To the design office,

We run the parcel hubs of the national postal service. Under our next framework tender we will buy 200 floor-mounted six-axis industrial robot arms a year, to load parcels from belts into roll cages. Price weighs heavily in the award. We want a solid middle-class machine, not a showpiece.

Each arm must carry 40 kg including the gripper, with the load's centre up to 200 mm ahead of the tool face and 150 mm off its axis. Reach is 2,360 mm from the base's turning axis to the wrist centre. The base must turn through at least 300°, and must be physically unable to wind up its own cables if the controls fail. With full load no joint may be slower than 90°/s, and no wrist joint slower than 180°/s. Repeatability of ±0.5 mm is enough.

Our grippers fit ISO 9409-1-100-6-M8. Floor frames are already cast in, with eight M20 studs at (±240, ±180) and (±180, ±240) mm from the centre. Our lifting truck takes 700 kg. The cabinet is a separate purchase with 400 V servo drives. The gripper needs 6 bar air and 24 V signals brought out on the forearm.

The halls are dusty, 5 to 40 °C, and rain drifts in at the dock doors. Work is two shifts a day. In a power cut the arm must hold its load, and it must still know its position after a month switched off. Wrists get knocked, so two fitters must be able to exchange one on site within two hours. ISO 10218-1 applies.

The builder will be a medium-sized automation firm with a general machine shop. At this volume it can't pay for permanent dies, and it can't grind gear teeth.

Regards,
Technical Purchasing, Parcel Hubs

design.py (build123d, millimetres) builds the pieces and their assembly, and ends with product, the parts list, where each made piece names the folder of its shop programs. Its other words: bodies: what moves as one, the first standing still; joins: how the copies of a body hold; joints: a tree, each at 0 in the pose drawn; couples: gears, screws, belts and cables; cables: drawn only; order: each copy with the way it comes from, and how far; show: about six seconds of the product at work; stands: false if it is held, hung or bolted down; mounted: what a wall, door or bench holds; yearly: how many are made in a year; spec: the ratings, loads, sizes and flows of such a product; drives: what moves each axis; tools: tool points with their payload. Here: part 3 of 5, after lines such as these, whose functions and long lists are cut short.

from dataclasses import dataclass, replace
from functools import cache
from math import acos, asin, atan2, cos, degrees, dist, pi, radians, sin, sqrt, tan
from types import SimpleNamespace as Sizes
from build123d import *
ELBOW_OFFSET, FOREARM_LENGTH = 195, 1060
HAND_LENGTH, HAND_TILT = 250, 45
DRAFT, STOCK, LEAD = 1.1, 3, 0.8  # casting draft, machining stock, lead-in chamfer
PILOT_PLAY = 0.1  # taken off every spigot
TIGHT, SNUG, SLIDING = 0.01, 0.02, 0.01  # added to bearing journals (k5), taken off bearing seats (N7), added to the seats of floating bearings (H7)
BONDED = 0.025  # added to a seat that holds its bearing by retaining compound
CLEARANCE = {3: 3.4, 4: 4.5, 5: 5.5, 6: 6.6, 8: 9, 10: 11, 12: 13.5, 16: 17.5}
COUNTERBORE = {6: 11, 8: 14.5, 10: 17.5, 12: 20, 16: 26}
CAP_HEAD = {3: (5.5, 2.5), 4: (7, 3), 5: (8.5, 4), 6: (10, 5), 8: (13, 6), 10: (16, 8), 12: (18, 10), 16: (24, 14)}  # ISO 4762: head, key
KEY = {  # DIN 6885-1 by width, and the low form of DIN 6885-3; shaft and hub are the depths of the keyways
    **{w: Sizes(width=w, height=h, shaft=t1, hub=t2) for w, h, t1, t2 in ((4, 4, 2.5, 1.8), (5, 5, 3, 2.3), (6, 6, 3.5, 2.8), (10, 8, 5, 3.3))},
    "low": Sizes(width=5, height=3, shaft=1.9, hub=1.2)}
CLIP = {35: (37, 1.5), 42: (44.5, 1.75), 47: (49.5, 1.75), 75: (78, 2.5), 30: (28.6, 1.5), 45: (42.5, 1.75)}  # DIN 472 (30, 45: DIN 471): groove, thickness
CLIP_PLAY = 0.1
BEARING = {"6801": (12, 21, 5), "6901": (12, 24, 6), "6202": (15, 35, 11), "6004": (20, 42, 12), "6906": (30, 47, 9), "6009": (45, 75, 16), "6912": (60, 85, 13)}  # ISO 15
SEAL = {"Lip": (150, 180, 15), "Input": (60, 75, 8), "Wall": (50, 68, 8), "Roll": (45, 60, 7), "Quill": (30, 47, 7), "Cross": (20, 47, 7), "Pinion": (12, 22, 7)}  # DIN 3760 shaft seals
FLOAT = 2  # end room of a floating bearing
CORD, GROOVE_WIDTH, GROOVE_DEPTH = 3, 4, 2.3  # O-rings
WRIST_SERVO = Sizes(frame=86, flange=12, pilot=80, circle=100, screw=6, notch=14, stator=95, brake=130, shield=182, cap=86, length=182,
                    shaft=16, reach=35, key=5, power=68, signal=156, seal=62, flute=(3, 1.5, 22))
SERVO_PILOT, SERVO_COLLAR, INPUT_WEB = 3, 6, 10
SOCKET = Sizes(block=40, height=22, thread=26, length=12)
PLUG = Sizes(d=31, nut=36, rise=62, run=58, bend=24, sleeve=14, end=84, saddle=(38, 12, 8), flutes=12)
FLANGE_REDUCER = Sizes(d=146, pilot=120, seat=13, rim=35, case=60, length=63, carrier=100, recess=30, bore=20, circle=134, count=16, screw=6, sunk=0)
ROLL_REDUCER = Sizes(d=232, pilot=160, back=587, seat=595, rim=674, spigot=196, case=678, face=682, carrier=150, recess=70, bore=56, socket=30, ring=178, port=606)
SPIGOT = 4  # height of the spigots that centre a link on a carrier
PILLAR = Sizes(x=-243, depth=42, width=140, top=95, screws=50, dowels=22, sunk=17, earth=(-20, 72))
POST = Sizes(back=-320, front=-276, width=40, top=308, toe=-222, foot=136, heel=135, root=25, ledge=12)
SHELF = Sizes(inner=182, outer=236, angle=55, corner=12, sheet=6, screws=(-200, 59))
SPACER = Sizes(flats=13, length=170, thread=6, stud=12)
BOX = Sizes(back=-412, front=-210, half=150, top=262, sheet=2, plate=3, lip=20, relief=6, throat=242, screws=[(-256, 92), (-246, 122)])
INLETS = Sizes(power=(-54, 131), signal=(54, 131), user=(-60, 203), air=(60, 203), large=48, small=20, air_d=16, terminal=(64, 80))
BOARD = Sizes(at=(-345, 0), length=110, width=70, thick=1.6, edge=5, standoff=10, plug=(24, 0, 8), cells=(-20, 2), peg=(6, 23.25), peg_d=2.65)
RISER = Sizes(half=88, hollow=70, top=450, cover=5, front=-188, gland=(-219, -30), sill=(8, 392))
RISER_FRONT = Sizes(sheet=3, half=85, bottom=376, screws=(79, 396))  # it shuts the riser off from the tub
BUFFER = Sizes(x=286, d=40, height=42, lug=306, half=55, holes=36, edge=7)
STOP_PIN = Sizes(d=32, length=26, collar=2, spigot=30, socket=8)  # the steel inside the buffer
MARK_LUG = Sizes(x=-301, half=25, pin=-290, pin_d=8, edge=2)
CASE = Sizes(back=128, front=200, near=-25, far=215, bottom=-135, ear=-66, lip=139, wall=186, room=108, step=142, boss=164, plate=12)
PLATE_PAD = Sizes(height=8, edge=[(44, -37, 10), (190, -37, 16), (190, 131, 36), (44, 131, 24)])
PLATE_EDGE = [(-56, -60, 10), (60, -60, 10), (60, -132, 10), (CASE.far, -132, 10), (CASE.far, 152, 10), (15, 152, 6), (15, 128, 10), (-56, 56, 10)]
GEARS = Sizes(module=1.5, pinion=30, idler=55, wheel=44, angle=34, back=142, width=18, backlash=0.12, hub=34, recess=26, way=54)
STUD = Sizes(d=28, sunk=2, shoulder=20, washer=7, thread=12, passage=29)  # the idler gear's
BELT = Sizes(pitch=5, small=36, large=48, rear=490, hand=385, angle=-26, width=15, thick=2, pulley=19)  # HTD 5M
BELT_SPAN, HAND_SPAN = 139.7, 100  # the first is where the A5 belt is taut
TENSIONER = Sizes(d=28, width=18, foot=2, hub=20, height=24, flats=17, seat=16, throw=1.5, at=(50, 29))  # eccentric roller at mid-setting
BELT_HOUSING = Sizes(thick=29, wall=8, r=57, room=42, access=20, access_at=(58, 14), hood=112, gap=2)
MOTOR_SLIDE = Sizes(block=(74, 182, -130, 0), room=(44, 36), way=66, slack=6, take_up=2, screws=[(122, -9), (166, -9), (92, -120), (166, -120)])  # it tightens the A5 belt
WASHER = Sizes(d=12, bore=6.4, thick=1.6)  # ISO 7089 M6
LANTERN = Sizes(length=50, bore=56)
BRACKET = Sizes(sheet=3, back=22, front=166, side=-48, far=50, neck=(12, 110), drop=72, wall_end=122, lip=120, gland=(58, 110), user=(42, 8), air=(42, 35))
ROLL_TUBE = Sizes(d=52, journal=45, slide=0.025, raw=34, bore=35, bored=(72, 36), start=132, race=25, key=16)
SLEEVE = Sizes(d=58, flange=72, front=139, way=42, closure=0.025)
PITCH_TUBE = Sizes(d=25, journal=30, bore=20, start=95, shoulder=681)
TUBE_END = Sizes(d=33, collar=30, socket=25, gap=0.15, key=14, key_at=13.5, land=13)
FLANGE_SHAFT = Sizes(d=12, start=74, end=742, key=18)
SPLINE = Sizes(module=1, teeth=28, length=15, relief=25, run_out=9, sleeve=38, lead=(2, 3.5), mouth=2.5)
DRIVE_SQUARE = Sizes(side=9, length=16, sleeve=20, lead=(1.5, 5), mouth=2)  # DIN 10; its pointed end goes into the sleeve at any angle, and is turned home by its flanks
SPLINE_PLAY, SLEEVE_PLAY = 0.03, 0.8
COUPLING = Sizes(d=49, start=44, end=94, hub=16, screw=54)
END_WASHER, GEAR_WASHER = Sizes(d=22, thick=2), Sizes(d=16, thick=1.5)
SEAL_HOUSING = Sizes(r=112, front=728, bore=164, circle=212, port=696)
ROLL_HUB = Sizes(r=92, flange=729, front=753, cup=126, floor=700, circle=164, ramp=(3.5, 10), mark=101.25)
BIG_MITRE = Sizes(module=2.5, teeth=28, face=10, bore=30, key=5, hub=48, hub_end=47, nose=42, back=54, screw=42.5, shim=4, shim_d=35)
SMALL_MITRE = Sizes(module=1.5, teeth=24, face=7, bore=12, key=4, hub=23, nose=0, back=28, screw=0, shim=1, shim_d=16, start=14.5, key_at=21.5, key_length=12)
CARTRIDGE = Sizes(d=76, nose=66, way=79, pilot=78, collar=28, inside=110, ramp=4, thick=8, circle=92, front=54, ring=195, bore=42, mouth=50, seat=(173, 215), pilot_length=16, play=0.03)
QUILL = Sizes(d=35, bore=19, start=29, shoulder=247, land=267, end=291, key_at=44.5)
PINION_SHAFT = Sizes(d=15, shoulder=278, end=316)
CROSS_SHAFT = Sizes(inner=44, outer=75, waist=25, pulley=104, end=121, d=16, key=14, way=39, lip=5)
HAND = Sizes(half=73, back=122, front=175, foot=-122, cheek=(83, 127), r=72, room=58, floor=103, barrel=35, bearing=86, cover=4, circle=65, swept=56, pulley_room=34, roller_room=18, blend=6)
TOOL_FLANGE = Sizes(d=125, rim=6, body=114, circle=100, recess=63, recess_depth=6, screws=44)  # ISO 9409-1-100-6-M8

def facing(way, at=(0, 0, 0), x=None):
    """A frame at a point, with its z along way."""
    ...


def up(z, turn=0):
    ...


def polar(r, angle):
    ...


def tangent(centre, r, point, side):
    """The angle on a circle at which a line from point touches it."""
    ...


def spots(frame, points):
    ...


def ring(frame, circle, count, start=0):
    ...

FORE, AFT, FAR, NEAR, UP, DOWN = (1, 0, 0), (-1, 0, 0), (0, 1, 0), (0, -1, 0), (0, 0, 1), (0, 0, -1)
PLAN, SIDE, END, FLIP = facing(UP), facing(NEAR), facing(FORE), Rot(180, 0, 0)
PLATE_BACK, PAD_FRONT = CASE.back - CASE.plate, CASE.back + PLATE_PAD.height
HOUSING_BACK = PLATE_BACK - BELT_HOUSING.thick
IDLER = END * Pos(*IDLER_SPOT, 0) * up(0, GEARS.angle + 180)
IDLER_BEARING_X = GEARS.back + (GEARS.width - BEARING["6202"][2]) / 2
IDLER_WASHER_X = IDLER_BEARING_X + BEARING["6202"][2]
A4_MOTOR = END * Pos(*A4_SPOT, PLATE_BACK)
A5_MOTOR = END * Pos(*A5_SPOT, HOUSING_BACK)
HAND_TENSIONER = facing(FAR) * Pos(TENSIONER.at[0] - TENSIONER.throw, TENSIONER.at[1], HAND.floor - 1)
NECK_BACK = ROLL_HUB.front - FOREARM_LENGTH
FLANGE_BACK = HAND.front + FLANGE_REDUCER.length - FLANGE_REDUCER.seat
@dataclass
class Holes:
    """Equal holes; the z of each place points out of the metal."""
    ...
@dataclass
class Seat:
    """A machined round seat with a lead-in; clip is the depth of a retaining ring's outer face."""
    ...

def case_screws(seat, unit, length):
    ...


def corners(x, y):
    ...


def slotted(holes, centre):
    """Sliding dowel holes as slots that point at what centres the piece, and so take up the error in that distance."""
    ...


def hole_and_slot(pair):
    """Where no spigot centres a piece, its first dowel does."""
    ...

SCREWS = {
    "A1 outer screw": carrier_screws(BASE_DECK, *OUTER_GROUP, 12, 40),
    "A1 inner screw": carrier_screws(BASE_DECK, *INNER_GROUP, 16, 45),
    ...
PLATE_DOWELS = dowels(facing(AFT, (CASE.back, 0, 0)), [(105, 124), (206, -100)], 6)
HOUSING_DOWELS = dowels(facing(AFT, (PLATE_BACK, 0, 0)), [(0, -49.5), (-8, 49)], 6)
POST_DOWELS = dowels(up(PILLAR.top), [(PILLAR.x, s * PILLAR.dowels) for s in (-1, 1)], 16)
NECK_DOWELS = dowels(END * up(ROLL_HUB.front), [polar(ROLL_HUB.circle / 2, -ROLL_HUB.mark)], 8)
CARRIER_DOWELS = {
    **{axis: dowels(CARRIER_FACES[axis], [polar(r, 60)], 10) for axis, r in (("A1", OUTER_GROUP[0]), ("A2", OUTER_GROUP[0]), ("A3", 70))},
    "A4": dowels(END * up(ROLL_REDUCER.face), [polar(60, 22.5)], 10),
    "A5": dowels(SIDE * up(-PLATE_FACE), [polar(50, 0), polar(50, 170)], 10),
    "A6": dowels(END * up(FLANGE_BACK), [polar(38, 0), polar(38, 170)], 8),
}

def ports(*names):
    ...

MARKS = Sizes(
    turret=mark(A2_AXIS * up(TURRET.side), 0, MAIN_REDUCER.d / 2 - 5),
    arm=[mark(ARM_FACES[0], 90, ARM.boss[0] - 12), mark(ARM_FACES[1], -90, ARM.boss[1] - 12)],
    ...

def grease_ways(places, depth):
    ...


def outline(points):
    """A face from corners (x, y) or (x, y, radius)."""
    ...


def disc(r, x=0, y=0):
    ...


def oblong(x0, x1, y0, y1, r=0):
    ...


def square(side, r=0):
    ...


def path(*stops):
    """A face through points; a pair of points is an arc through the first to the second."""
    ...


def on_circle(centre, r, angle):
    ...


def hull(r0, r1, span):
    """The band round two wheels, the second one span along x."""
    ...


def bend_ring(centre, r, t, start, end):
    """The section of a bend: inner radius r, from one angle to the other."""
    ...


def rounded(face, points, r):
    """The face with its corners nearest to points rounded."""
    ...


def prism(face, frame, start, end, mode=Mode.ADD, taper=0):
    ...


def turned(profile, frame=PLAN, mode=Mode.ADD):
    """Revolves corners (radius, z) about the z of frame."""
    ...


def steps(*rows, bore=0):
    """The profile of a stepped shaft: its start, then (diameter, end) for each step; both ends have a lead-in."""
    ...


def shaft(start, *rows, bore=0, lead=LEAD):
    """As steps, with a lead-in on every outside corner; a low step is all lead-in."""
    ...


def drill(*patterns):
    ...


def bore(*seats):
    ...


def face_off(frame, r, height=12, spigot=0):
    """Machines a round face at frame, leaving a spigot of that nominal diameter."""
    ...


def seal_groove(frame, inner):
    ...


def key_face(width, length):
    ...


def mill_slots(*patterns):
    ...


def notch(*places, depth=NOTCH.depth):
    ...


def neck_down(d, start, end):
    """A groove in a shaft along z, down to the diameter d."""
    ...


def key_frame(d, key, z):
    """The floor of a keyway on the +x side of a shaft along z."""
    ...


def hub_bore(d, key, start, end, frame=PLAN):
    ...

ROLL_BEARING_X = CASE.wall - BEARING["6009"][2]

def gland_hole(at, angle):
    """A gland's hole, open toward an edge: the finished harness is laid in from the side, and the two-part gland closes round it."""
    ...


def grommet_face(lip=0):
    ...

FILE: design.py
def riser_front_face():
    half, low = RISER_FRONT.half, RISER_FRONT.bottom
    return (outline([(-half, RISER.top), (-half, low, 4), (half, low, 4), (half, RISER.top)]) - grommet_face()).faces()[0]


def make_riser_front():
    with BuildPart() as front:  # bedded in sealant, like the cover
        prism(riser_front_face(), END, RISER.front, RISER.front + RISER_FRONT.sheet)
        drill(SCREWS["Front screw"].cleared())
    return front.part


BRACKET_BEND = BRACKET.side + 2 * BRACKET.sheet
BRACKET_TOP = [(BRACKET.back, BRACKET_BEND), (BRACKET.front, BRACKET_BEND), (BRACKET.front, BRACKET.neck[0], 4),
               (BRACKET.neck[1], BRACKET.neck[0], 4), (BRACKET.neck[1], BRACKET.far, 4), (BRACKET.back, BRACKET.far, 4)]
BRACKET_WALL = [(BRACKET.back, CASE.step - BRACKET.sheet, 0), (BRACKET.back, BRACKET.drop, 10), (BRACKET.wall_end, BRACKET.drop, 10), (BRACKET.wall_end, BRACKET.lip, 6),
                (BRACKET.front, BRACKET.lip, 4), (BRACKET.front, CASE.step - BRACKET.sheet, 0)]
BRACKET_HOLES = [(BRACKET.user, INLETS.small), (BRACKET.air, INLETS.air_d)]


def make_conduit_bracket():
    t = BRACKET.sheet
    with BuildPart() as bracket:
        prism(outline(BRACKET_TOP), PLAN, CASE.step, CASE.step + t)
        prism(bend_ring((BRACKET_BEND, CASE.step - t), t, t, 90, 180), END, BRACKET.back, BRACKET.front)
        prism(outline(BRACKET_WALL), SIDE, -BRACKET.side - t, -BRACKET.side)
        prism(gland_hole(BRACKET.gland, -90), SIDE, -BRACKET.side - t, -BRACKET.side, Mode.SUBTRACT)
        for at, d in BRACKET_HOLES:
            prism(disc(d / 2 + 0.25, *at), PLAN, CASE.step, CASE.step + t, Mode.SUBTRACT)
        drill(SCREWS["Bracket screw"].cleared())
    return bracket.part


SHELF_UNDER = PILLAR.top + SPACER.length


def shelf_face():
    face = bend_ring((0, 0), SHELF.inner, SHELF.outer - SHELF.inner, 180 - SHELF.angle, 180 + SHELF.angle)
    return face.fillet_2d(SHELF.corner, face.vertices())


def make_chain_shelf():
    with BuildPart() as shelf:
        prism(shelf_face(), PLAN, SHELF_UNDER, SHELF_UNDER + SHELF.sheet)
        drill(SCREWS["Shelf screw"].cleared())
    return shelf.part


def make_battery_board():
    with BuildPart() as board:
        prism(oblong(-BOARD.width / 2, BOARD.width / 2, -BOARD.length / 2, BOARD.length / 2), PLAN, 0, BOARD.thick)
        drill(Holes(spots(up(BOARD.thick), corners(BOARD.width / 2 - BOARD.edge, BOARD.length / 2 - BOARD.edge)), 3.2, BOARD.thick, through=True))
        drill(Holes(spots(up(BOARD.thick), [(x + s * BOARD.peg[0], s * BOARD.peg[1]) for x in BOARD.cells for s in (-1, 1)]), BOARD.peg_d, BOARD.thick, through=True))  # cell holders' pegs
    return board.part


# ================================================================ milled pieces
POST_HOLES = Sizes(screws=SCREWS["Stop screw"].cleared(PILLAR.sunk), dowels=POST_DOWELS[1], zero=Holes([Pos(MARK_LUG.pin, 0, POST.top)], MARK_LUG.pin_d, 12, "ream"))
POST_LEDGE = oblong(-POST.width / 2, POST.width / 2, BOX.top - POST.ledge, BOX.top)


def make_stop_post():
    p = POST
    half = [(p.foot / 2, PILLAR.top, 0), (p.foot / 2, p.heel, 0), (p.width / 2, p.heel, p.root), (p.width / 2, p.top, 0)]
    with BuildPart() as post:
        prism(outline([*half, *[(-y, z, r) for y, z, r in half[::-1]]]), END, p.back, p.front)
        prism(oblong(-p.foot / 2, p.foot / 2, PILLAR.top, p.heel), END, p.front, p.toe)
        prism(POST_LEDGE, END, p.front, -BOX.throat)
        drill(*vars(POST_HOLES).values())
    return post.part


# The A4 motor closes the oil bath: its pilot presses an O-ring into the floor of its seat, and stays just clear of that floor.
A4_PILOT_FACE, A4_PILOT_SEAT = A4_MOTOR * FLIP * up(-SERVO_PILOT), SERVO_PILOT + 0.3
PLATE_SEATS = Sizes(
    a4_motor=Seat(A4_MOTOR * FLIP, WRIST_SERVO.pilot, A4_PILOT_SEAT),
    pinion=Seat(A4_MOTOR * FLIP * up(-A4_PILOT_SEAT), GEARS.way, PAD_FRONT - PLATE_BACK - A4_PILOT_SEAT),
    stud=Seat(IDLER * up(PAD_FRONT), STUD.d, STUD.sunk),
    a5_shaft=Seat(A5_MOTOR * up(BELT_HOUSING.thick) * FLIP, WRIST_SERVO.shaft + 2 * MOTOR_SLIDE.slack + 4, 8),
    sleeve=Seat(END * up(CASE.back), SLEEVE.d - SNUG, CASE.plate))

HOUSING_THREADS = [replace(SCREWS["Housing screw"], seats=seats).tapped(through) for seats, through in
                   ((SCREWS["Housing screw"].seats[:1], 0), (SCREWS["Housing screw"].seats[1:], CASE.plate))]  # the two through ones end on the case's dry lip
PLATE_PIN, PLATE_SLOT = hole_and_slot(PLATE_DOWELS[1])
PLATE_HOLES = Sizes(back=[SCREWS["Plate screw"].cleared(6.5), SCREWS["A4 motor screw"].tapped(), *HOUSING_THREADS, SCREWS["Slide screw"].tapped(), HOUSING_DOWELS[0]],
                    front=[PLATE_PIN, replace(SCREWS["Idler screw"].tapped(), depth=STUD.thread)])


def make_motor_plate():
    with BuildPart() as plate:
        prism(outline(PLATE_EDGE), END, PLATE_BACK, CASE.back)
        prism(outline(PLATE_PAD.edge), END, CASE.back, PAD_FRONT)
        bore(*vars(PLATE_SEATS).values())
        seal_groove(A4_PILOT_FACE, WRIST_SERVO.seal)
        drill(*PLATE_HOLES.back, *PLATE_HOLES.front)
        mill_slots(PLATE_SLOT)
    return plate.part


# The belt's tension is checked through the access hole, which lies over its upper strand.
HOUSING_SEATS = [Seat(END * up(HOUSING_BACK) * FLIP, WRIST_SERVO.pilot, BELT_HOUSING.wall + 1),
                 Seat(END * Pos(*BELT_HOUSING.access_at, HOUSING_BACK) * FLIP, BELT_HOUSING.access, BELT_HOUSING.wall + 1)]
HOUSING_ROOM = Rot(0, 0, BELT.angle) * hull(BELT_HOUSING.room, BELT_HOUSING.room, BELT_SPAN)
HOUSING_PIN, HOUSING_SLOT = hole_and_slot(HOUSING_DOWELS[1])
HOUSING_HOLES = [SCREWS["Housing screw"].cleared(9), SCREWS["A6 motor screw"].tapped()]


def housing_face():
    h, (left, _, _, top) = BELT_HOUSING, MOTOR_SLIDE.block
    corner, far = (left - h.gap, top + h.gap), 2 * BELT_SPAN
    face = (Rot(0, 0, BELT.angle) * hull(h.r, h.r, BELT_SPAN) & outline([(-far, -far), (corner[0], -far), corner, (h.hood, corner[1]), (h.hood, far), (-far, far)])).faces()[0]
    return rounded(face, [corner], 10)


def make_belt_housing():
    with BuildPart() as housing:
        prism(housing_face(), END, HOUSING_BACK, PLATE_BACK)
        prism(HOUSING_ROOM, END, HOUSING_BACK + BELT_HOUSING.wall, PLATE_BACK, Mode.SUBTRACT)
        bore(*HOUSING_SEATS)
        drill(*HOUSING_HOLES, HOUSING_PIN)
        mill_slots(HOUSING_SLOT)
    return housing.part


SLIDE_FACE = oblong(*MOTOR_SLIDE.block, 10)
SLIDE_ROOM = Rot(0, 0, BELT.angle) * hull(*MOTOR_SLIDE.room, BELT_SPAN)
SLIDE_SEATS = [Seat(A5_MOTOR * FLIP, WRIST_SERVO.pilot, SERVO_PILOT + 1), Seat(A5_MOTOR * FLIP * up(-SERVO_PILOT - 1), MOTOR_SLIDE.way, BELT_HOUSING.wall - SERVO_PILOT - 1)]
SLIDE_SLOT = CLEARANCE[6], CLEARANCE[6] + MOTOR_SLIDE.slack + MOTOR_SLIDE.take_up
SLIDE_SLOTS = [s * Pos((MOTOR_SLIDE.slack - MOTOR_SLIDE.take_up) / 2, 0, -WASHER.thick) for s in SCREWS["Slide screw"].seats]


def make_motor_slide():
    with BuildPart() as slide:
        prism(SLIDE_FACE, END, HOUSING_BACK, PLATE_BACK)
        prism(SLIDE_ROOM, END, HOUSING_BACK + BELT_HOUSING.wall, PLATE_BACK, Mode.SUBTRACT)
        bore(*SLIDE_SEATS)
        for place in SLIDE_SLOTS:
            prism(key_face(*SLIDE_SLOT), place, -BELT_HOUSING.thick, 0, Mode.SUBTRACT)
        drill(SCREWS["A5 motor screw"].tapped())
    return slide.part


LANTERN_FACE = square(WRIST_SERVO.frame, 8)
LANTERN_SEATS = [Seat(facing(DOWN), WRIST_SERVO.pilot, SERVO_PILOT + 1), Seat(facing(DOWN, (0, 0, SERVO_PILOT + 1)), LANTERN.bore, LANTERN.length + SPIGOT - SERVO_PILOT - 1)]
LANTERN_HOLES = Holes(ring(facing(DOWN), WRIST_SERVO.circle, 4, 45), CLEARANCE[6], LANTERN.length, through=True)
LANTERN_KEYHOLE = Holes([facing(NEAR, (0, -WRIST_SERVO.frame / 2, COUPLING.screw - HOUSING_BACK + LANTERN.length))], CLEARANCE[6],
                        (WRIST_SERVO.frame - LANTERN.bore) / 2 + 1, through=True)  # for the coupling's set screw


def make_lantern():
    with BuildPart() as lantern:
        prism(LANTERN_FACE, PLAN, 0, LANTERN.length + SPIGOT)
        face_off(up(LANTERN.length), WRIST_SERVO.frame, spigot=WRIST_SERVO.pilot)
        bore(*LANTERN_SEATS)
        drill(LANTERN_HOLES, LANTERN_KEYHOLE)
    return lantern.part


COVER_FACE = hull(HAND.r - 0.5, HAND.r - 0.5, HAND_SPAN)


def make_belt_cover():
    with BuildPart() as cover:
        prism(COVER_FACE, facing(FAR), HAND.cheek[1], HAND.cheek[1] + HAND.cover)
        drill(SCREWS["Cover screw"].cleared())
    return cover.part


# ================================================================ turned pieces (z along the axis, keyways on +x)
def flank(module, teeth, backlash, below=1.25, above=1):
    """Root, pitch and tip points of an involute flank as (radius, angle from the tooth's middle)."""
    r, involute = module * teeth / 2, lambda a: tan(a) - a
    half = lambda q: (pi * module / 2 - backlash) / (2 * r) + involute(radians(20)) - involute(acos(min(r * cos(radians(20)) / q, 1)))
    return [(q, degrees(half(q))) for q in (r - below * module, r, r + above * module)]


def spur(teeth, module=GEARS.module, backlash=GEARS.backlash, **depths):
    """The teeth stay as hobbed and hardened, with backlash for it, where a gear shop would grind them"""
    (root, a), (r, b), (tip, c) = flank(module, teeth, backlash, **depths)
    stops = []
    for k in range(teeth):
        t = 360 * k / teeth
        stops += [polar(root, t - a), (polar(r, t - b), polar(tip, t - c)), polar(tip, t + c), (polar(r, t + b), polar(root, t + a))]
    return path(*stops)


def spline_tip(s):
    return s.module * (s.teeth / 2 + 1)


def spline(s, end):
    """A splined shaft end that points along z."""
    tip = spline_tip(s)
    prism(spur(s.teeth, s.module, SPLINE_PLAY), PLAN, end - s.length, end)
    turned([(tip - s.lead[0], end), (tip + s.lead[0], end), (tip + s.lead[0], end - 2 * s.lead[1])], mode=Mode.SUBTRACT)


def spline_bore(s):
    return spur(s.teeth, s.module, -SPLINE_PLAY, below=1, above=1.2)


WHEEL_BORE = ROLL_TUBE.journal + 0.025  # H7
PINION_HUB = PLATE_BACK + SERVO_COLLAR
PINION_FLOOR = PLATE_BACK + WRIST_SERVO.reach + 1
GEAR_FRONT = GEARS.back + GEARS.width


def make_roll_pinion():
    with BuildPart() as pinion:
        prism(spur(GEARS.pinion), PLAN, GEARS.back, GEAR_FRONT)
        turned([(0, PINION_HUB), (GEARS.hub / 2 - LEAD, PINION_HUB), (GEARS.hub / 2, PINION_HUB + LEAD), (GEARS.hub / 2, GEARS.back), (0, GEARS.back)])
        bore(Seat(up(GEAR_FRONT), GEARS.recess, GEAR_FRONT - PINION_FLOOR), Seat(facing(DOWN, (0, 0, PINION_HUB)), WRIST_SERVO.shaft, 2))
        hub_bore(WRIST_SERVO.shaft, WRIST_SERVO.key, PINION_HUB, GEAR_FRONT)
    return pinion.part


def make_roll_wheel():
    with BuildPart() as wheel:
        prism(spur(GEARS.wheel), PLAN, GEARS.back, GEAR_FRONT)
        hub_bore(ROLL_TUBE.journal, "low", GEARS.back, GEAR_FRONT)
        bore(Seat(up(GEAR_FRONT), WHEEL_BORE, GEARS.width))
    return wheel.part


IDLER_SEAT = Seat(up(GEAR_FRONT), BEARING["6202"][1] - TIGHT, GEAR_FRONT - IDLER_BEARING_X, GEAR_FRONT - IDLER_WASHER_X - CLIP[35][1])


def make_roll_idler():
    with BuildPart() as idler:
        prism(spur(GEARS.idler), PLAN, GEARS.back, GEAR_FRONT)
        prism(disc(STUD.passage / 2), PLAN, GEARS.back, GEAR_FRONT, Mode.SUBTRACT)
        bore(IDLER_SEAT)
    return idler.part


STUD_PROFILE = steps(PAD_FRONT - STUD.sunk, (STUD.d - PILOT_PLAY / 2, GEARS.back - 2), (STUD.shoulder, IDLER_BEARING_X), (BEARING["6202"][0] - SLIDING, IDLER_WASHER_X - 0.5), bore=CLEARANCE[8])


def make_idler_stud():
    with BuildPart() as stud:
        turned(STUD_PROFILE)
    return stud.part


SPACER_PROFILE = steps(GEAR_FRONT, (ROLL_TUBE.journal + 8, ROLL_BEARING_X), bore=ROLL_TUBE.journal + 0.2)


def make_wheel_spacer():
    with BuildPart() as spacer:
        turned(SPACER_PROFILE)
    return spacer.part


def keyways(*slots):
    """Cuts keyways given as (shaft diameter, key, middle, length)."""
    for d, key, z, length in slots:
        prism(key_face(KEY[key].width, length), key_frame(d, key, z), 0, d / 2, Mode.SUBTRACT)


ROLL_SHOULDER, ROLL_TUBE_END = CASE.wall + ROLL_TUBE.race, ROLL_REDUCER.back + ROLL_REDUCER.socket
ROLL_JOURNAL, ROLL_SLIDE = ROLL_TUBE.journal + TIGHT, ROLL_TUBE.journal - ROLL_TUBE.slide
ROLL_TUBE_PROFILE = shaft(ROLL_TUBE.start, (ROLL_JOURNAL, ROLL_SHOULDER), (ROLL_TUBE.d, ROLL_REDUCER.back - 2), (ROLL_SLIDE, ROLL_TUBE_END - 1), bore=ROLL_TUBE.raw)
ROLL_BORES = [Seat(at, ROLL_TUBE.bore, depth) for at, depth in zip((up(ROLL_TUBE.start) * FLIP, up(ROLL_TUBE_END - 1)), ROLL_TUBE.bored)]
ROLL_GROOVE = (GEARS.back - CLIP[45][1] - CLIP_PLAY, GEARS.back)
ROLL_KEYWAYS = [(ROLL_TUBE.journal, "low", z, ROLL_TUBE.key) for z in (GEARS.back + GEARS.width / 2, ROLL_TUBE_END - ROLL_REDUCER.socket / 2)]


def make_roll_tube():
    with BuildPart() as tube:
        turned(ROLL_TUBE_PROFILE)
        bore(*ROLL_BORES)
        neck_down(CLIP[45][0], *ROLL_GROOVE)
        keyways(*ROLL_KEYWAYS)
    return tube.part


REAR_BEARING_X = CASE.back - BEARING["6906"][2]
SLEEVE_FLOOR = SLEEVE.front - SEAL["Roll"][2]
SLEEVE_PROFILE = shaft(PLATE_BACK + 0.5, (SLEEVE.d + SNUG, CASE.back), (SLEEVE.flange, SLEEVE.front), bore=SLEEVE.way)
SLEEVE_SEATS = [Seat(up(SLEEVE.front), *SEAL["Roll"][1:]), Seat(up(SLEEVE_FLOOR), BEARING["6906"][1] + SLEEVE.closure, SLEEVE_FLOOR - REAR_BEARING_X, SLEEVE_FLOOR - CASE.back - CLIP[47][1])]


def make_bearing_sleeve():
    with BuildPart() as sleeve:  # its seal runs on the roll tube, whose bore so stays outside the oil
        turned(SLEEVE_PROFILE)
        bore(*SLEEVE_SEATS)
    return sleeve.part


PITCH_JOURNAL, TUBE_SOCKET = PITCH_TUBE.journal + TIGHT, PITCH_TUBE.d + TUBE_END.gap
COLLARS = (CASE.back + TUBE_END.collar, PITCH_TUBE.shoulder - TUBE_END.collar)
TUBE_SPAN = (COLLARS[0] - TUBE_END.socket, COLLARS[1] + TUBE_END.socket)
END_PROFILE = shaft(PITCH_TUBE.start, (PITCH_JOURNAL, CASE.back), (TUBE_END.d, COLLARS[0]), bore=PITCH_TUBE.bore, lead=0.5)
END_SEATS = [Seat(facing(DOWN, (0, 0, PITCH_TUBE.start)), BEARING["6801"][1] + BONDED, BEARING["6801"][2]), Seat(up(COLLARS[0]), TUBE_SOCKET, TUBE_END.socket)]
END_KEYWAY = (PITCH_TUBE.journal, 5, PITCH_TUBE.start + TUBE_END.key_at, TUBE_END.key)
END_GROOVE = (REAR_BEARING_X - CLIP[30][1] - CLIP_PLAY, REAR_BEARING_X)
NOSE_LAND = PITCH_TUBE.shoulder + TUBE_END.land
NOSE_TIP = NOSE_LAND + SPLINE.run_out + SPLINE.length
NOSE_PROFILE = shaft(COLLARS[1], (TUBE_END.d, PITCH_TUBE.shoulder), (PITCH_JOURNAL, NOSE_LAND), lead=0.5)
NOSE_SEATS = [Seat(up(NOSE_TIP), BEARING["6801"][1] + SLIDING, BEARING["6801"][2] + FLOAT), Seat(facing(DOWN, (0, 0, COLLARS[1])), TUBE_SOCKET, TUBE_END.socket)]
NOSE_GROOVE = (PITCH_TUBE.shoulder + BEARING["6906"][2], PITCH_TUBE.shoulder + BEARING["6906"][2] + CLIP[30][1] + CLIP_PLAY)


def make_pitch_tube():
    with BuildPart() as tube:
        prism(disc(PITCH_TUBE.d / 2) - disc(PITCH_TUBE.bore / 2), PLAN, *TUBE_SPAN)
    return tube.part


def make_tube_end():
    with BuildPart() as end:
        turned(END_PROFILE)
        bore(*END_SEATS)
        neck_down(CLIP[30][0], *END_GROOVE)
        keyways(END_KEYWAY)
    return end.part


def make_tube_nose():
    with BuildPart() as nose:
        turned(NOSE_PROFILE)
        cylinder(SPLINE.relief, NOSE_LAND, NOSE_TIP)
        spline(SPLINE, NOSE_TIP)
        cylinder(PITCH_TUBE.bore, COLLARS[1], NOSE_TIP, mode=Mode.SUBTRACT)
        bore(*NOSE_SEATS)
        neck_down(CLIP[30][0], *NOSE_GROOVE)
    return nose.part


SHAFT_JOURNAL = FLANGE_SHAFT.d + TIGHT
SHAFT_KEYWAY = (FLANGE_SHAFT.d, 4, FLANGE_SHAFT.start + FLANGE_SHAFT.key / 2 + 1.5, FLANGE_SHAFT.key)
SHAFT_PROFILE = shaft(FLANGE_SHAFT.start, (SHAFT_JOURNAL, FLANGE_SHAFT.end), lead=0.4)


def drive_square(end):
    s, half = DRIVE_SQUARE, DRIVE_SQUARE.side / 2
    flat = outline([(half, end - s.length), (s.side, end - s.length), (s.side, end), (half - s.lead[0], end), (half, end - s.lead[1])])
    for angle in range(0, 360, 90):
        prism(flat, Rot(0, 0, angle) * SIDE, -s.side, s.side, Mode.SUBTRACT)


def make_flange_shaft():
    with BuildPart() as part:
        turned(SHAFT_PROFILE)
        drive_square(FLANGE_SHAFT.end)
        keyways(SHAFT_KEYWAY)
    return part.part


# The sleeves are greased, and float between the shafts' shoulders, which seat in their countersunk mouths.
SPLINE_MINOR, SQUARE_HOLE = SPLINE.module * (SPLINE.teeth - 2), DRIVE_SQUARE.side + SPLINE_PLAY
OUTER_GAP = SLEEVE_PLAY - SPLINE.mouth - LEAD + (PITCH_TUBE.journal - SPLINE_MINOR) / 2
INNER_GAP = SLEEVE_PLAY - DRIVE_SQUARE.mouth + (FLANGE_SHAFT.d - DRIVE_SQUARE.side) / 2
OUTER_SPAN = NOSE_LAND + OUTER_GAP, FOREARM_LENGTH - QUILL.land - OUTER_GAP
INNER_SPAN = FLANGE_SHAFT.end - DRIVE_SQUARE.length + INNER_GAP, FOREARM_LENGTH - PINION_SHAFT.end + DRIVE_SQUARE.length - INNER_GAP


def make_sleeve(s, span, section, hole):
    start, end = span
    with BuildPart() as sleeve:
        turned(steps(start, (s.sleeve, end)))
        prism(section, PLAN, start, end, Mode.SUBTRACT)
        for place in (up(end), facing(DOWN, (0, 0, start))):  # each mouth is countersunk past the bore's corners
            turned([(0, 0), (hole / 2 + s.mouth, 0), (0, -hole / 2 - s.mouth)], place, Mode.SUBTRACT)
    return sleeve.part


def make_outer_sleeve():
    return make_sleeve(SPLINE, OUTER_SPAN, spline_bore(SPLINE), SPLINE_MINOR)


def make_inner_sleeve():
    return make_sleeve(DRIVE_SQUARE, INNER_SPAN, square(SQUARE_HOLE), DRIVE_SQUARE.side)


QUILL_BEARINGS = (BIG_MITRE.back + BIG_MITRE.shim, QUILL.shoulder)
QUILL_SHOULDER = QUILL_BEARINGS[0] + BEARING["6906"][2]
QUILL_SEAL = QUILL.shoulder + BEARING["6906"][2] + FLOAT
CARTRIDGE_FLANGE = SPIGOT - NECK_BACK
CARTRIDGE_BACK = CARTRIDGE_FLANGE + CARTRIDGE.thick
COLLAR_R, COLLAR_END = ROLL_HUB.cup / 2 - PILOT_PLAY, CARTRIDGE_BACK + CARTRIDGE.collar
CARTRIDGE_STEPPED = shaft(CARTRIDGE.front, (CARTRIDGE.nose, CARTRIDGE.seat[0] + 4), (CARTRIDGE.d - CARTRIDGE.play, CARTRIDGE_FLANGE - CARTRIDGE.pilot_length),
                          (CARTRIDGE.pilot - CARTRIDGE.play, CARTRIDGE_FLANGE), (2 * COLLAR_R, COLLAR_END), bore=CARTRIDGE.bore)
CARTRIDGE_PROFILE = [*CARTRIDGE_STEPPED[:-3], (COLLAR_R, COLLAR_END - CARTRIDGE.ramp), (COLLAR_R - CARTRIDGE.ramp / 2, COLLAR_END), CARTRIDGE_STEPPED[-1]]
CARTRIDGE_MOUTH = QUILL_SEAL + SEAL["Quill"][2]
CARTRIDGE_SEATS = Sizes(
    front=Seat(facing(DOWN, (0, 0, CARTRIDGE.front)), BEARING["6906"][1] - SNUG, QUILL_SHOULDER - CARTRIDGE.front, QUILL_BEARINGS[0] - CARTRIDGE.front - CLIP[47][1]),
    collar=Seat(up(COLLAR_END), CARTRIDGE.inside, CARTRIDGE.collar),
    mouth=Seat(up(CARTRIDGE_BACK), CARTRIDGE.mouth, CARTRIDGE_BACK - CARTRIDGE_MOUTH),
    rear=Seat(up(CARTRIDGE_MOUTH), BEARING["6906"][1] + SLIDING, CARTRIDGE_MOUTH - QUILL.shoulder + FLOAT))
CARTRIDGE_RING = CARTRIDGE.d - 5
CARTRIDGE_GROOVE = (CARTRIDGE.ring - GROOVE_WIDTH / 2, CARTRIDGE.ring + GROOVE_WIDTH / 2)
CARTRIDGE_HOLES = SCREWS["Cartridge screw"].cleared().moved(facing(AFT, x=UP).inverse())


def make_cartridge():
    with BuildPart() as cartridge:
        turned(CARTRIDGE_PROFILE)
        bore(*vars(CARTRIDGE_SEATS).values())
        neck_down(CARTRIDGE_RING, *CARTRIDGE_GROOVE)
        drill(CARTRIDGE_HOLES)
    return cartridge.part


PINION_BEARING = SMALL_MITRE.back + SMALL_MITRE.shim
PINION_SEAL = QUILL.end - SEAL["Pinion"][2]
QUILL_PROFILE = shaft(QUILL.start, (PITCH_JOURNAL, QUILL_SHOULDER), (QUILL.d, QUILL.shoulder), (PITCH_JOURNAL, QUILL.land), lead=0.5)
QUILL_SEATS = [Seat(facing(DOWN, (0, 0, QUILL.start)), BEARING["6901"][1] + BONDED, PINION_BEARING + BEARING["6901"][2] - QUILL.start), Seat(up(QUILL.end), *SEAL["Pinion"][1:])]
QUILL_FLOATING = (BEARING["6801"][1] + SLIDING, PINION_SHAFT.shoulder - 0.5)
QUILL_KEYWAY = (PITCH_TUBE.journal, BIG_MITRE.key, QUILL.key_at, TUBE_END.key)


def make_pitch_quill():
    with BuildPart() as quill:
        turned(QUILL_PROFILE)
        cylinder(SPLINE.relief, QUILL.land, QUILL.end)
        spline(SPLINE, QUILL.end)
        cylinder(QUILL.bore, QUILL.start, QUILL.end, mode=Mode.SUBTRACT)
        cylinder(*QUILL_FLOATING, QUILL.end, mode=Mode.SUBTRACT)
        bore(*QUILL_SEATS)
        keyways(QUILL_KEYWAY)
    return quill.part


GEAR_KEYWAY = (SMALL_MITRE.bore, SMALL_MITRE.key, SMALL_MITRE.key_at, SMALL_MITRE.key_length)
GEAR_THREAD = Holes([facing(DOWN, (0, 0, SMALL_MITRE.start))], 4, 10, "tap")
PINION_PROFILE = shaft(SMALL_MITRE.start, (SHAFT_JOURNAL, PINION_BEARING + BEARING["6901"][2]), (PINION_SHAFT.d, PINION_SHAFT.shoulder), (SHAFT_JOURNAL, PINION_SHAFT.end), lead=0.5)


def make_pinion_shaft():
    with BuildPart() as part:
        turned(PINION_PROFILE)
        drive_square(PINION_SHAFT.end)
        keyways(GEAR_KEYWAY)
        drill(GEAR_THREAD)
    return part.part


CROSS_JOURNAL = BEARING["6004"][0] + TIGHT
CROSS_PROFILE = shaft(SMALL_MITRE.start, (SMALL_MITRE.bore, PINION_BEARING), (CROSS_JOURNAL, CROSS_SHAFT.inner + BEARING["6004"][2]), (CROSS_SHAFT.waist, CROSS_SHAFT.outer),
                      (CROSS_JOURNAL, CROSS_SHAFT.pulley), (CROSS_SHAFT.d, CROSS_SHAFT.end - 0.5), lead=0.6)
CROSS_KEYWAYS = [GEAR_KEYWAY, (CROSS_SHAFT.d, 5, CROSS_SHAFT.pulley + CROSS_SHAFT.key / 2 + 1, CROSS_SHAFT.key)]
CROSS_THREAD = Holes([up(CROSS_SHAFT.end - 0.5)], 5, 12, "tap")


def make_cross_shaft():
    with BuildPart() as part:
        turned(CROSS_PROFILE)
        keyways(*CROSS_KEYWAYS)
        drill(GEAR_THREAD, CROSS_THREAD)
    return part.part


STOP_PIN_PROFILE = shaft(-STOP_PIN.socket, (STOP_PIN.spigot - PILOT_PLAY / 2, 0), (BUFFER.d, STOP_PIN.collar), (STOP_PIN.d, STOP_PIN.length), bore=CLEARANCE[16], lead=0.5)


def make_stop_pin():
    with BuildPart() as pin:  # its spigot takes the shear, and the screw through it the tilt
        turned(STOP_PIN_PROFILE)
    return pin.part


SEAL_HOUSING_SEATS = [Seat(up(SEAL_HOUSING.front), *SEAL["Lip"][1:]), Seat(facing(DOWN, (0, 0, ROLL_REDUCER.rim)), ROLL_REDUCER.spigot, ROLL_REDUCER.case - ROLL_REDUCER.rim + 0.1)]
SEAL_HOUSING_PORT = grease_ways(ports("A4 outlet"), SEAL_HOUSING.r - SEAL_HOUSING.bore / 2 + 1).moved(END.inverse())
SEAL_HOUSING_HOLES = SCREWS["Seal housing screw"].cleared().moved(END.inverse())


def make_seal_housing():
    with BuildPart() as housing:
        turned(steps(ROLL_REDUCER.rim, (2 * SEAL_HOUSING.r, SEAL_HOUSING.front), bore=SEAL_HOUSING.bore))
        bore(*SEAL_HOUSING_SEATS)
        notch(MARKS.seal_housing)
        drill(SEAL_HOUSING_HOLES, SEAL_HOUSING_PORT)
    return housing.part


HUB_BORE, HUB_LAND = BEARING["6906"][1] + SLIDING, ROLL_REDUCER.carrier / 2
HUB_STEPS = steps(ROLL_REDUCER.face - SPIGOT, (ROLL_REDUCER.recess - PILOT_PLAY, ROLL_REDUCER.face), (2 * HUB_LAND, ROLL_HUB.flange), (2 * ROLL_HUB.r, ROLL_HUB.front), bore=HUB_BORE)
HUB_PROFILE = [*HUB_STEPS[:4], (HUB_LAND - ROLL_HUB.ramp[0], ROLL_REDUCER.face), (HUB_LAND, ROLL_REDUCER.face + ROLL_HUB.ramp[1]), *HUB_STEPS[5:]]  # a ramp leads the seal's lip on to its land
HUB_BEARING = Seat(up(ROLL_HUB.floor), HUB_BORE, ROLL_HUB.floor - ROLL_REDUCER.face + SPIGOT)
HUB_CUP = Seat(up(ROLL_HUB.front), ROLL_HUB.cup, ROLL_HUB.front - ROLL_HUB.floor)
HUB_HOLES = [SCREWS["Hub screw"].cleared().moved(END.inverse()), SCREWS["Neck screw"].tapped().moved(END.inverse() * Pos(FOREARM_LENGTH, 0, 0)),
             NECK_DOWELS[0].moved(END.inverse())]
HUB_SLOT = slotted(CARRIER_DOWELS["A4"][1].moved(END.inverse()), PLAN)


def make_roll_hub():
    with BuildPart() as hub:
        turned(HUB_PROFILE)
        bore(HUB_CUP, HUB_BEARING)
        notch(MARKS.hub, depth=ROLL_HUB.front - ROLL_HUB.flange)
        drill(*HUB_HOLES)
        mill_slots(HUB_SLOT)
    return hub.part


FLANGE_PROFILE = shaft(FLANGE_BACK - SPIGOT, (FLANGE_REDUCER.recess - PILOT_PLAY, FLANGE_BACK), (TOOL_FLANGE.body, HAND_LENGTH - TOOL_FLANGE.rim), (TOOL_FLANGE.d, HAND_LENGTH))
FLANGE_RECESS = Seat(up(HAND_LENGTH), TOOL_FLANGE.recess, TOOL_FLANGE.recess_depth)
FLANGE_SLOTS = slotted(CARRIER_DOWELS["A6"][1].moved(END.inverse()), PLAN)
FLANGE_HOLES = [SCREWS["Flange screw"].cleared(HAND_LENGTH - TOOL_FLANGE.recess_depth - FLANGE_BACK - 10).moved(END.inverse()),
                Holes(ring(up(HAND_LENGTH), TOOL_FLANGE.circle, 6, 0), 8, 14, "tap"), Holes(ring(up(HAND_LENGTH), TOOL_FLANGE.circle, 1, 90), 8, 10, "ream")]


def make_tool_flange():
    with BuildPart() as flange:
        turned(FLANGE_PROFILE)
        bore(FLANGE_RECESS)
        notch(MARKS.flange)
        drill(*FLANGE_HOLES)
        mill_slots(FLANGE_SLOTS)
    return flange.part


# ================================================================ bought pieces
def cylinder(d, start, end, frame=PLAN, mode=Mode.ADD):
    prism(disc(d / 2), frame, start, end, mode)


def hexagon(flats):
    return outline([polar(flats / sqrt(3), 60 * k + 30) for k in range(6)])


def fluted(d, count, depth):
    """The section of a nut with grooves for the fingers."""
    half = 90 / count
    return outline([polar(d / 2 - sunk, 360 * k / count + a) for k in range(count) for a, sunk in ((-half, 0), (half, 0), (1.4 * half, depth), (2.6 * half, depth))])


def saddle(sizes, frame, end):
    """The cable clamp on a plug's tail, with its two screws."""
    width, height, length = sizes
    prism(oblong(-height / 2, height / 2, -width / 2, width / 2, 2), frame, end - length, end)
    for side in (-1, 1):
        cylinder(0.7 * length, 0, height / 2 + 2.5, frame * facing(FORE, (0, side * (width - length) / 2, end - length / 2)))


def shaft_key(d, width, start, end):
    """A fitted key on the +x side of a bought shaft."""
    prism(key_face(width, end - start), key_frame(d, width, (start + end) / 2), 0, KEY[width].height)


@cache
def make_screw(kind, size, length):
    r, tip = size / 2, [(0, -length), (size / 2 - 0.6, -length), (size / 2, 0.6 - length)]
    head, key = CAP_HEAD[size]
    with BuildPart() as screw:
        if kind == "ISO4762":
            turned([*tip, (r, 0), (head / 2, 0), (head / 2, 0.9 * size), (0.45 * head, size), (0, size)])
            prism(hexagon(key), PLAN, 0.45 * size, size, Mode.SUBTRACT)
        elif kind == "ISO7380":
            turned([*tip, (r, 0), (0.95 * size, 0), (0.95 * size, 0.08 * size), (0.7 * size, 0.42 * size, 0.5 * size), (0.4 * size, 0.55 * size), (0, 0.55 * size)])
            prism(hexagon(0.6 * size), PLAN, 0.2 * size, size, Mode.SUBTRACT)
        elif kind == "ISO10642":
            turned([*tip, (r, -0.62 * size), (1.12 * size, 0), (0, 0)])
            prism(hexagon(0.6 * size), PLAN, -0.45 * size, 0, Mode.SUBTRACT)
        else:
            turned([*tip, (r, 0), (0, 0)])
            prism(hexagon(r), PLAN, -0.4 * length, 0, Mode.SUBTRACT)
    return screw.part


def servo_ribs(s, start, end):
    """The flutes along a wrist servo's frame."""
    if s is WRIST_SERVO:
        width, depth, off = s.flute
        for k in range(4):
            for y in (-off, off):
                prism(oblong(s.frame / 2 - depth, s.frame, y - width / 2, y + width / 2), up(0, 90 * k), start, end, Mode.SUBTRACT)


def servo_section(s):
    c, n = s.frame / 2, s.frame / 2 - s.notch
    quarter = [(c, n - 4), (c - 4, n), (n, n, s.notch / 3), (n, c - 4), (n - 4, c)]
    turn = lambda p, k: (*(p[:2], (-p[1], p[0]), (-p[0], -p[1]), (p[1], -p[0]))[k], *p[2:])
    return outline([turn(p, k) for k in range(4) for p in quarter])


def make_stator(s):
    with BuildPart() as stator:
        prism(square(s.frame, s.frame / 11), PLAN, -s.flange, 0)
        prism(servo_section(s), PLAN, -s.stator, -s.flange)
        servo_ribs(s, -s.stator, -s.flange)
        turned(steps(-1, (s.pilot - PILOT_PLAY, SERVO_PILOT)))
        cylinder(0.55 * s.frame + 1, 4 - s.stator, -s.flange - 4, mode=Mode.SUBTRACT)
        cylinder(s.shaft + 5.1, -s.stator, SERVO_PILOT, mode=Mode.SUBTRACT)
        drill(Holes(ring(PLAN, s.circle, 4, 45), CLEARANCE[s.screw], s.flange, through=True))
    return stator.part


def make_brake(s):
    with BuildPart() as brake:
        prism(servo_section(s), PLAN, -s.brake, -s.stator)
        servo_ribs(s, -s.brake, -s.stator)
        cylinder(s.shaft + 5.1, -s.brake, -s.stator, mode=Mode.SUBTRACT)
    return brake.part


def socket(frame):
    prism(square(SOCKET.block, 4), frame, -SOCKET.height, 0)
    cylinder(SOCKET.thread, 0, SOCKET.length, frame)


def socket_frames(s):
    """Where the power and the encoder plug seat."""
    return [facing(FORE, (side / 2 + SOCKET.height, 0, -back), UP) for side, back in ((s.frame, s.power), (s.cap, s.signal))]


def make_encoder(s):
    with BuildPart() as encoder:
        if s.length > s.shield:
            prism(square(s.cap, 12), PLAN, -s.length, -s.shield)
            fillet(encoder.faces().sort_by(Axis.Z)[0].edges(), 4)
        prism(servo_section(s), PLAN, -s.shield, -s.brake)
        socket(socket_frames(s)[1])
    return encoder.part


def make_power_socket(s):
    with BuildPart() as block:
        socket(socket_frames(s)[0])
    return block.part


def shaft_end(s):
    return Holes([up(s.reach)], *((5, 12) if s is WRIST_SERVO else (8, 19)), "tap")


def make_rotor(s):
    with BuildPart() as rotor:
        turned(steps(1 - s.brake, (s.shaft + 5, 5 - s.stator), (0.55 * s.frame, -s.flange - 5), (s.shaft + 5, SERVO_COLLAR), (s.shaft, s.reach)))
        shaft_key(s.shaft, s.key, SERVO_COLLAR + 4, s.reach - 3)
        drill(shaft_end(s))
    return rotor.part


def make_motor_plug():
    p, tail = PLUG, facing(FORE, (0, 0, PLUG.rise), UP)
    with BuildPart() as plug:
        turned([(0, 0), (p.d / 2, 0), (p.d / 2, 22), (p.nut / 2 - 1, 23), (p.nut / 2 - 1, 30), (p.d / 2, 31), (p.d / 2, p.rise - p.bend), (0, p.rise - p.bend)])
        prism(fluted(p.nut, p.flutes, 1.2), PLAN, 0, 14)
        revolve(up(p.rise - p.bend) * disc(p.d / 2), Axis((p.bend, 0, p.rise - p.bend), FAR), 90)
        turned([(0, p.bend), (p.d / 2, p.bend), (p.d / 2, p.run - 22), (p.nut / 2 - 1, p.run - 21), (p.nut / 2 - 1, p.run - 10), (p.d / 2 - 3, p.run - 2), (p.sleeve / 2 + 1, p.run),
                (p.sleeve / 2, p.end), (0, p.end)], facing(FORE, (0, 0, p.rise)))
        saddle(p.saddle, tail, p.run + 1)
        cylinder(SOCKET.thread, 0, SOCKET.length + 1, mode=Mode.SUBTRACT)
    return plug.part

def ring_seat(u):
    """The middle of the O-ring on a reducer's pilot, from its seating face."""
    return -min(u.seat / 2, 12)


def make_reducer_case(u):
    r, z, inner = (u.pilot - PILOT_PLAY) / 2, ring_seat(u), u.carrier / 2 + 0.2
    with BuildPart() as case:
        nose = [(u.d / 2, u.rim - u.seat)] + ([(r + 1, u.rim - u.seat), (r + 1, u.case - u.seat)] if u.case > u.rim else [])
        turned([(inner - 12, -u.seat), (r - LEAD, -u.seat), (r, LEAD - u.seat), (r, z - 2), (u.pilot / 2 - 2.5, z - 2), (u.pilot / 2 - 2.5, z + 2), (r, z + 2), (r, 0), (u.d / 2, 0), *nose,
                (inner, u.case - u.seat), (inner, u.length / 2 - u.seat), (inner - 12, u.length / 2 - u.seat)])
        drill(case_screws(PLAN, u, 0).cleared(u.sunk))
        if u is FLANGE_REDUCER:
            notch(MARKS.flange_case)
    return case.part


def make_reducer_carrier(u, holes):
    r, face = u.carrier / 2, u.length - u.seat
    with BuildPart() as carrier:
        turned([(u.bore / 2, 1 - u.seat), (r - 12, 1 - u.seat), (r - 12, u.length / 2 - u.seat + 0.05), (r, u.length / 2 - u.seat + 0.05), (r, face), (0, face), (0, face - 12), (u.bore / 2, face - 12)])
        bore(Seat(up(face), u.recess, SPIGOT + 1))
        drill(*holes)
    return carrier.part


def make_input_gear(u, s, offset):
    """The input gear of a main reducer, which is keyed on its motor's shaft; offset: motor flange to seating face."""
    floor, end = s.reach + 1, offset + u.length - u.seat - 13
    with BuildPart() as gear:
        turned(steps(SERVO_COLLAR, (u.bore - 1, floor + INPUT_WEB), (s.shaft, end)))
        hub_bore(s.shaft, s.key, SERVO_COLLAR, floor)
        drill(Holes([up(end)], CLEARANCE[8], end - floor, through=True, sink=(COUNTERBORE[8], end - floor - INPUT_WEB)))
    return gear.part


def make_input_shaft(u, mitre, slot, seat):
    """The input shaft of a wrist reducer, from the apex of its mitre gear."""
    front = mitre_front(mitre) + 0.5
    with BuildPart() as part:
        turned(steps(front, (mitre.bore, mitre.back + mitre.shim), (mitre.bore + 6, seat - u.seat - 1), (u.bore - 1, seat + u.length - u.seat - 13)))
        keyways(slot)
        if not mitre.screw:
            drill(GEAR_THREAD)
    return part.part


ROLL_CASE_THREADS = [*(SCREWS[n].tapped().moved(END.inverse()) for n in ("A4 case screw", "Seal housing screw")),
                     grease_ways(ports("A4 inlet"), (ROLL_REDUCER.d - ROLL_REDUCER.carrier) / 2 + 1).moved(END.inverse())]
ROLL_CARRIER_THREADS = [SCREWS["Hub screw"].tapped().moved(END.inverse())]
ROLL_FLOOR = ROLL_REDUCER.face - SPIGOT - 1  # of the carrier's recess
ROLL_SEAL_SEATS = [Seat(facing(DOWN, (0, 0, ROLL_REDUCER.back)), *SEAL["Input"][1:]), Seat(up(ROLL_FLOOR), *SEAL["Roll"][1:])]  # they close the grease in at both ends of the input sleeve


def make_roll_case():
    u = ROLL_REDUCER
    with BuildPart() as case:
        turned(steps(u.back, (u.pilot - PILOT_PLAY, u.seat), (u.d, u.rim), (u.spigot - PILOT_PLAY, u.case), bore=SEAL["Input"][0] + 1))
        cylinder(u.carrier + 0.4, u.seat + 5, u.case, mode=Mode.SUBTRACT)
        bore(ROLL_SEAL_SEATS[0])
        seal_groove(up(u.case), u.ring)
        drill(*ROLL_CASE_THREADS)
    return case.part


def make_roll_carrier():
    u = ROLL_REDUCER
    with BuildPart() as carrier:
        turned(steps(u.seat + 5.05, (u.carrier, u.face), bore=u.bore))
        bore(Seat(up(u.face), u.recess, SPIGOT + 1), ROLL_SEAL_SEATS[1])
        cylinder(u.bore + 23, u.seat + 5, u.seat + 15.1, mode=Mode.SUBTRACT)
        drill(*ROLL_CARRIER_THREADS, CARRIER_DOWELS["A4"][0].moved(END.inverse()))
    return carrier.part


def make_roll_input():
    u = ROLL_REDUCER
    with BuildPart() as sleeve:
        turned(steps(u.back, (SEAL["Input"][0], u.seat + 5.05), (u.bore + 22, u.seat + 15.05), (u.bore - 1, ROLL_FLOOR - 10), (SEAL["Roll"][0], ROLL_FLOOR), bore=ROLL_TUBE.bore + 1))
        hub_bore(ROLL_TUBE.journal, "low", u.back, ROLL_TUBE_END)
    return sleeve.part


def hub_screw(d, z):
    """Where a hub's set screw sits, a quarter turn from the key, with its tip on the shaft."""
    return facing(NEAR, (0, -d / 2 - 6, z))


def hub_thread(d, z, outside):
    return Holes([facing(NEAR, (0, -outside / 2, z))], 4, (outside - d) / 2 + 1, "tap", True)


def mitre_front(g):
    """From a mitre gear's apex to the face inside its teeth."""
    r, h = g.module * g.teeth / 2, sqrt(0.5)
    return (r + 1.25 * g.module * h) * (1 - g.face * h / r)


def make_mitre_gear(g):
    """A straight mitre gear with its apex at the origin and a tooth on +x."""
    r, h = g.module * g.teeth / 2, sqrt(0.5)
    cone, small = r / h, 1 - g.face * h / r
    points = [polar(q, a) for q, a in flank(g.module, g.teeth / h, 0.1 * g.module)]
    points[0] = (points[0][0] - 0.3, points[0][1])
    at = lambda p, side, k: Vector(r + (p[0] - cone) * h, side * p[1], r - (p[0] - cone) * h) * k
    wires = [Wire([Edge.make_three_point_arc(*(at(p, 1, k) for p in points)), Edge.make_line(at(points[2], 1, k), at(points[2], -1, k)),
                   Edge.make_three_point_arc(*(at(p, -1, k) for p in points[::-1])), Edge.make_line(at(points[0], -1, k), at(points[0], 1, k))]) for k in (small + 0.01, 0.99)]
    tooth, root = Solid.make_loft(wires, ruled=True), (r - 1.25 * g.module * h, r + 1.25 * g.module * h)
    nose = [(g.hub / 2, g.hub_end), (g.nose / 2, g.hub_end), (g.nose / 2, g.back)] if g.nose else [(g.hub / 2, g.back)]
    with BuildPart() as gear:
        turned([(0, root[1] * small), (root[0] * small, root[1] * small), root, (root[0] - 1, root[1] + 1), (g.hub / 2, root[1] + 1), *nose, (0, g.back)])
        add([Rot(0, 0, 360 * k / g.teeth) * tooth for k in range(g.teeth)])
        hub_bore(g.bore, g.key, 0, g.back)
        if g.screw:
            drill(hub_thread(g.bore, g.screw, g.hub))
    return gear.part


def pulley_tip(teeth):
    return BELT.pitch * teeth / pi / 2 - 0.57


PULLEY_SCREW = BELT.pulley / 2


def make_pulley(teeth, d, flanged, recess=0):
    """An HTD 5M pulley, held by a set screw or, if it has a recess, by an end screw."""
    r, step, stops = pulley_tip(teeth), 360 / teeth, []
    for k in range(teeth):
        a = step * (k + 0.5)
        stops += [polar(r, a + 0.18 * step), (polar(r - 2, a + 0.5 * step), polar(r, a + 0.82 * step))]
    with BuildPart() as pulley:
        prism(path(*stops), PLAN, 0, BELT.pulley)
        for z in (0, BELT.pulley - 1) if flanged else ():
            cylinder(2 * r + 6, z, z + 1)
        hub_bore(d, 5, 0, BELT.pulley)
        if recess:
            cylinder(END_WASHER.d + 4, recess, BELT.pulley, mode=Mode.SUBTRACT)
        else:
            drill(hub_thread(d, PULLEY_SCREW, 2 * r))
    return pulley.part


def belt_run(r0, r1, span, roller, r):
    """The band round two wheels, with its upper strand pressed in by a roller."""
    a, far = degrees(acos((r0 - r1) / span)), (span, 0)
    b0, b1 = tangent((0, 0), r0 + r, roller, 1), tangent(far, r1 + r, roller, -1)
    return path(polar(r0, b0), ((-r0, 0), polar(r0, -a)), on_circle(far, r1, -a), ((span + r1, 0), on_circle(far, r1, b1)),
                on_circle(roller, r, b1 + 180), (on_circle(roller, r, (b0 + b1) / 2 + 180), on_circle(roller, r, b0 + 180)))


def make_belt(first, second, span, roller=None):
    r0, r1, r = pulley_tip(first) + 0.01, pulley_tip(second) + 0.01, TENSIONER.d / 2 + 0.01
    outer, inner = (belt_run(r0 + t, r1 + t, span, roller, r + BELT.thick - t) if roller else hull(r0 + t, r1 + t, span) for t in (BELT.thick, 0))
    with BuildPart() as belt:
        prism(outer - inner, PLAN, (BELT.pulley - BELT.width) / 2, (BELT.pulley + BELT.width) / 2)
    return belt.part


def make_tensioner_hub():
    t = TENSIONER
    with BuildPart() as hub:
        cylinder(t.hub, 0, t.foot + t.width, Pos(t.throw, 0))
        prism(hexagon(t.flats), PLAN, t.foot + t.width, t.height)
        drill(SCREWS["Hand tensioner screw"].cleared(t.height - t.seat).moved(HAND_TENSIONER.inverse()))
    return hub.part


COUPLING_SCREWS = [(FLANGE_SHAFT.d, SHAFT_KEYWAY[2] + 1), (WRIST_SERVO.shaft, COUPLING.screw)]


def make_coupling():
    c = COUPLING
    folds = [(c.d - 2 - 6 * (k % 2), c.start + c.hub + 2 * k + 2) for k in range(int(c.end - c.start - 2 * c.hub) // 2)]
    with BuildPart() as coupling:
        turned(steps(c.start, (c.d, c.start + c.hub), *folds, (c.d, c.end)))
        hub_bore(WRIST_SERVO.shaft, WRIST_SERVO.key, c.start, FLANGE_SHAFT.start - 0.5)
        hub_bore(FLANGE_SHAFT.d, 4, FLANGE_SHAFT.start - 0.5, c.end)
        drill(*(hub_thread(d, z, c.d) for d, z in COUPLING_SCREWS))
    return coupling.part


def make_bearing_ring(name, outer):
    d, outside, width = BEARING[name]
    split = d + 0.4 * (outside - d)
    with BuildPart() as race:
        prism(disc(outside / 2) - disc(split / 2 + 0.05) if outer else disc(split / 2) - disc(d / 2), PLAN, 0, width)
    return race.part


def make_clip(d):
    (groove, thick), width = CLIP[d], min(d / 10, 4.5)
    with BuildPart() as clip:
        prism(bend_ring((0, 0), groove / 2 - (width if groove > d else 0), width, 200, 520), PLAN, -thick, 0)
    return clip.part


def make_key(size, length):
    with BuildPart() as key:
        prism(key_face(KEY[size].width, length), PLAN, 0, KEY[size].height)
    return key.part


def make_o_ring(inner):
    with BuildPart() as o_ring:
        Torus((inner + CORD) / 2, CORD / 2)
    return o_ring.part
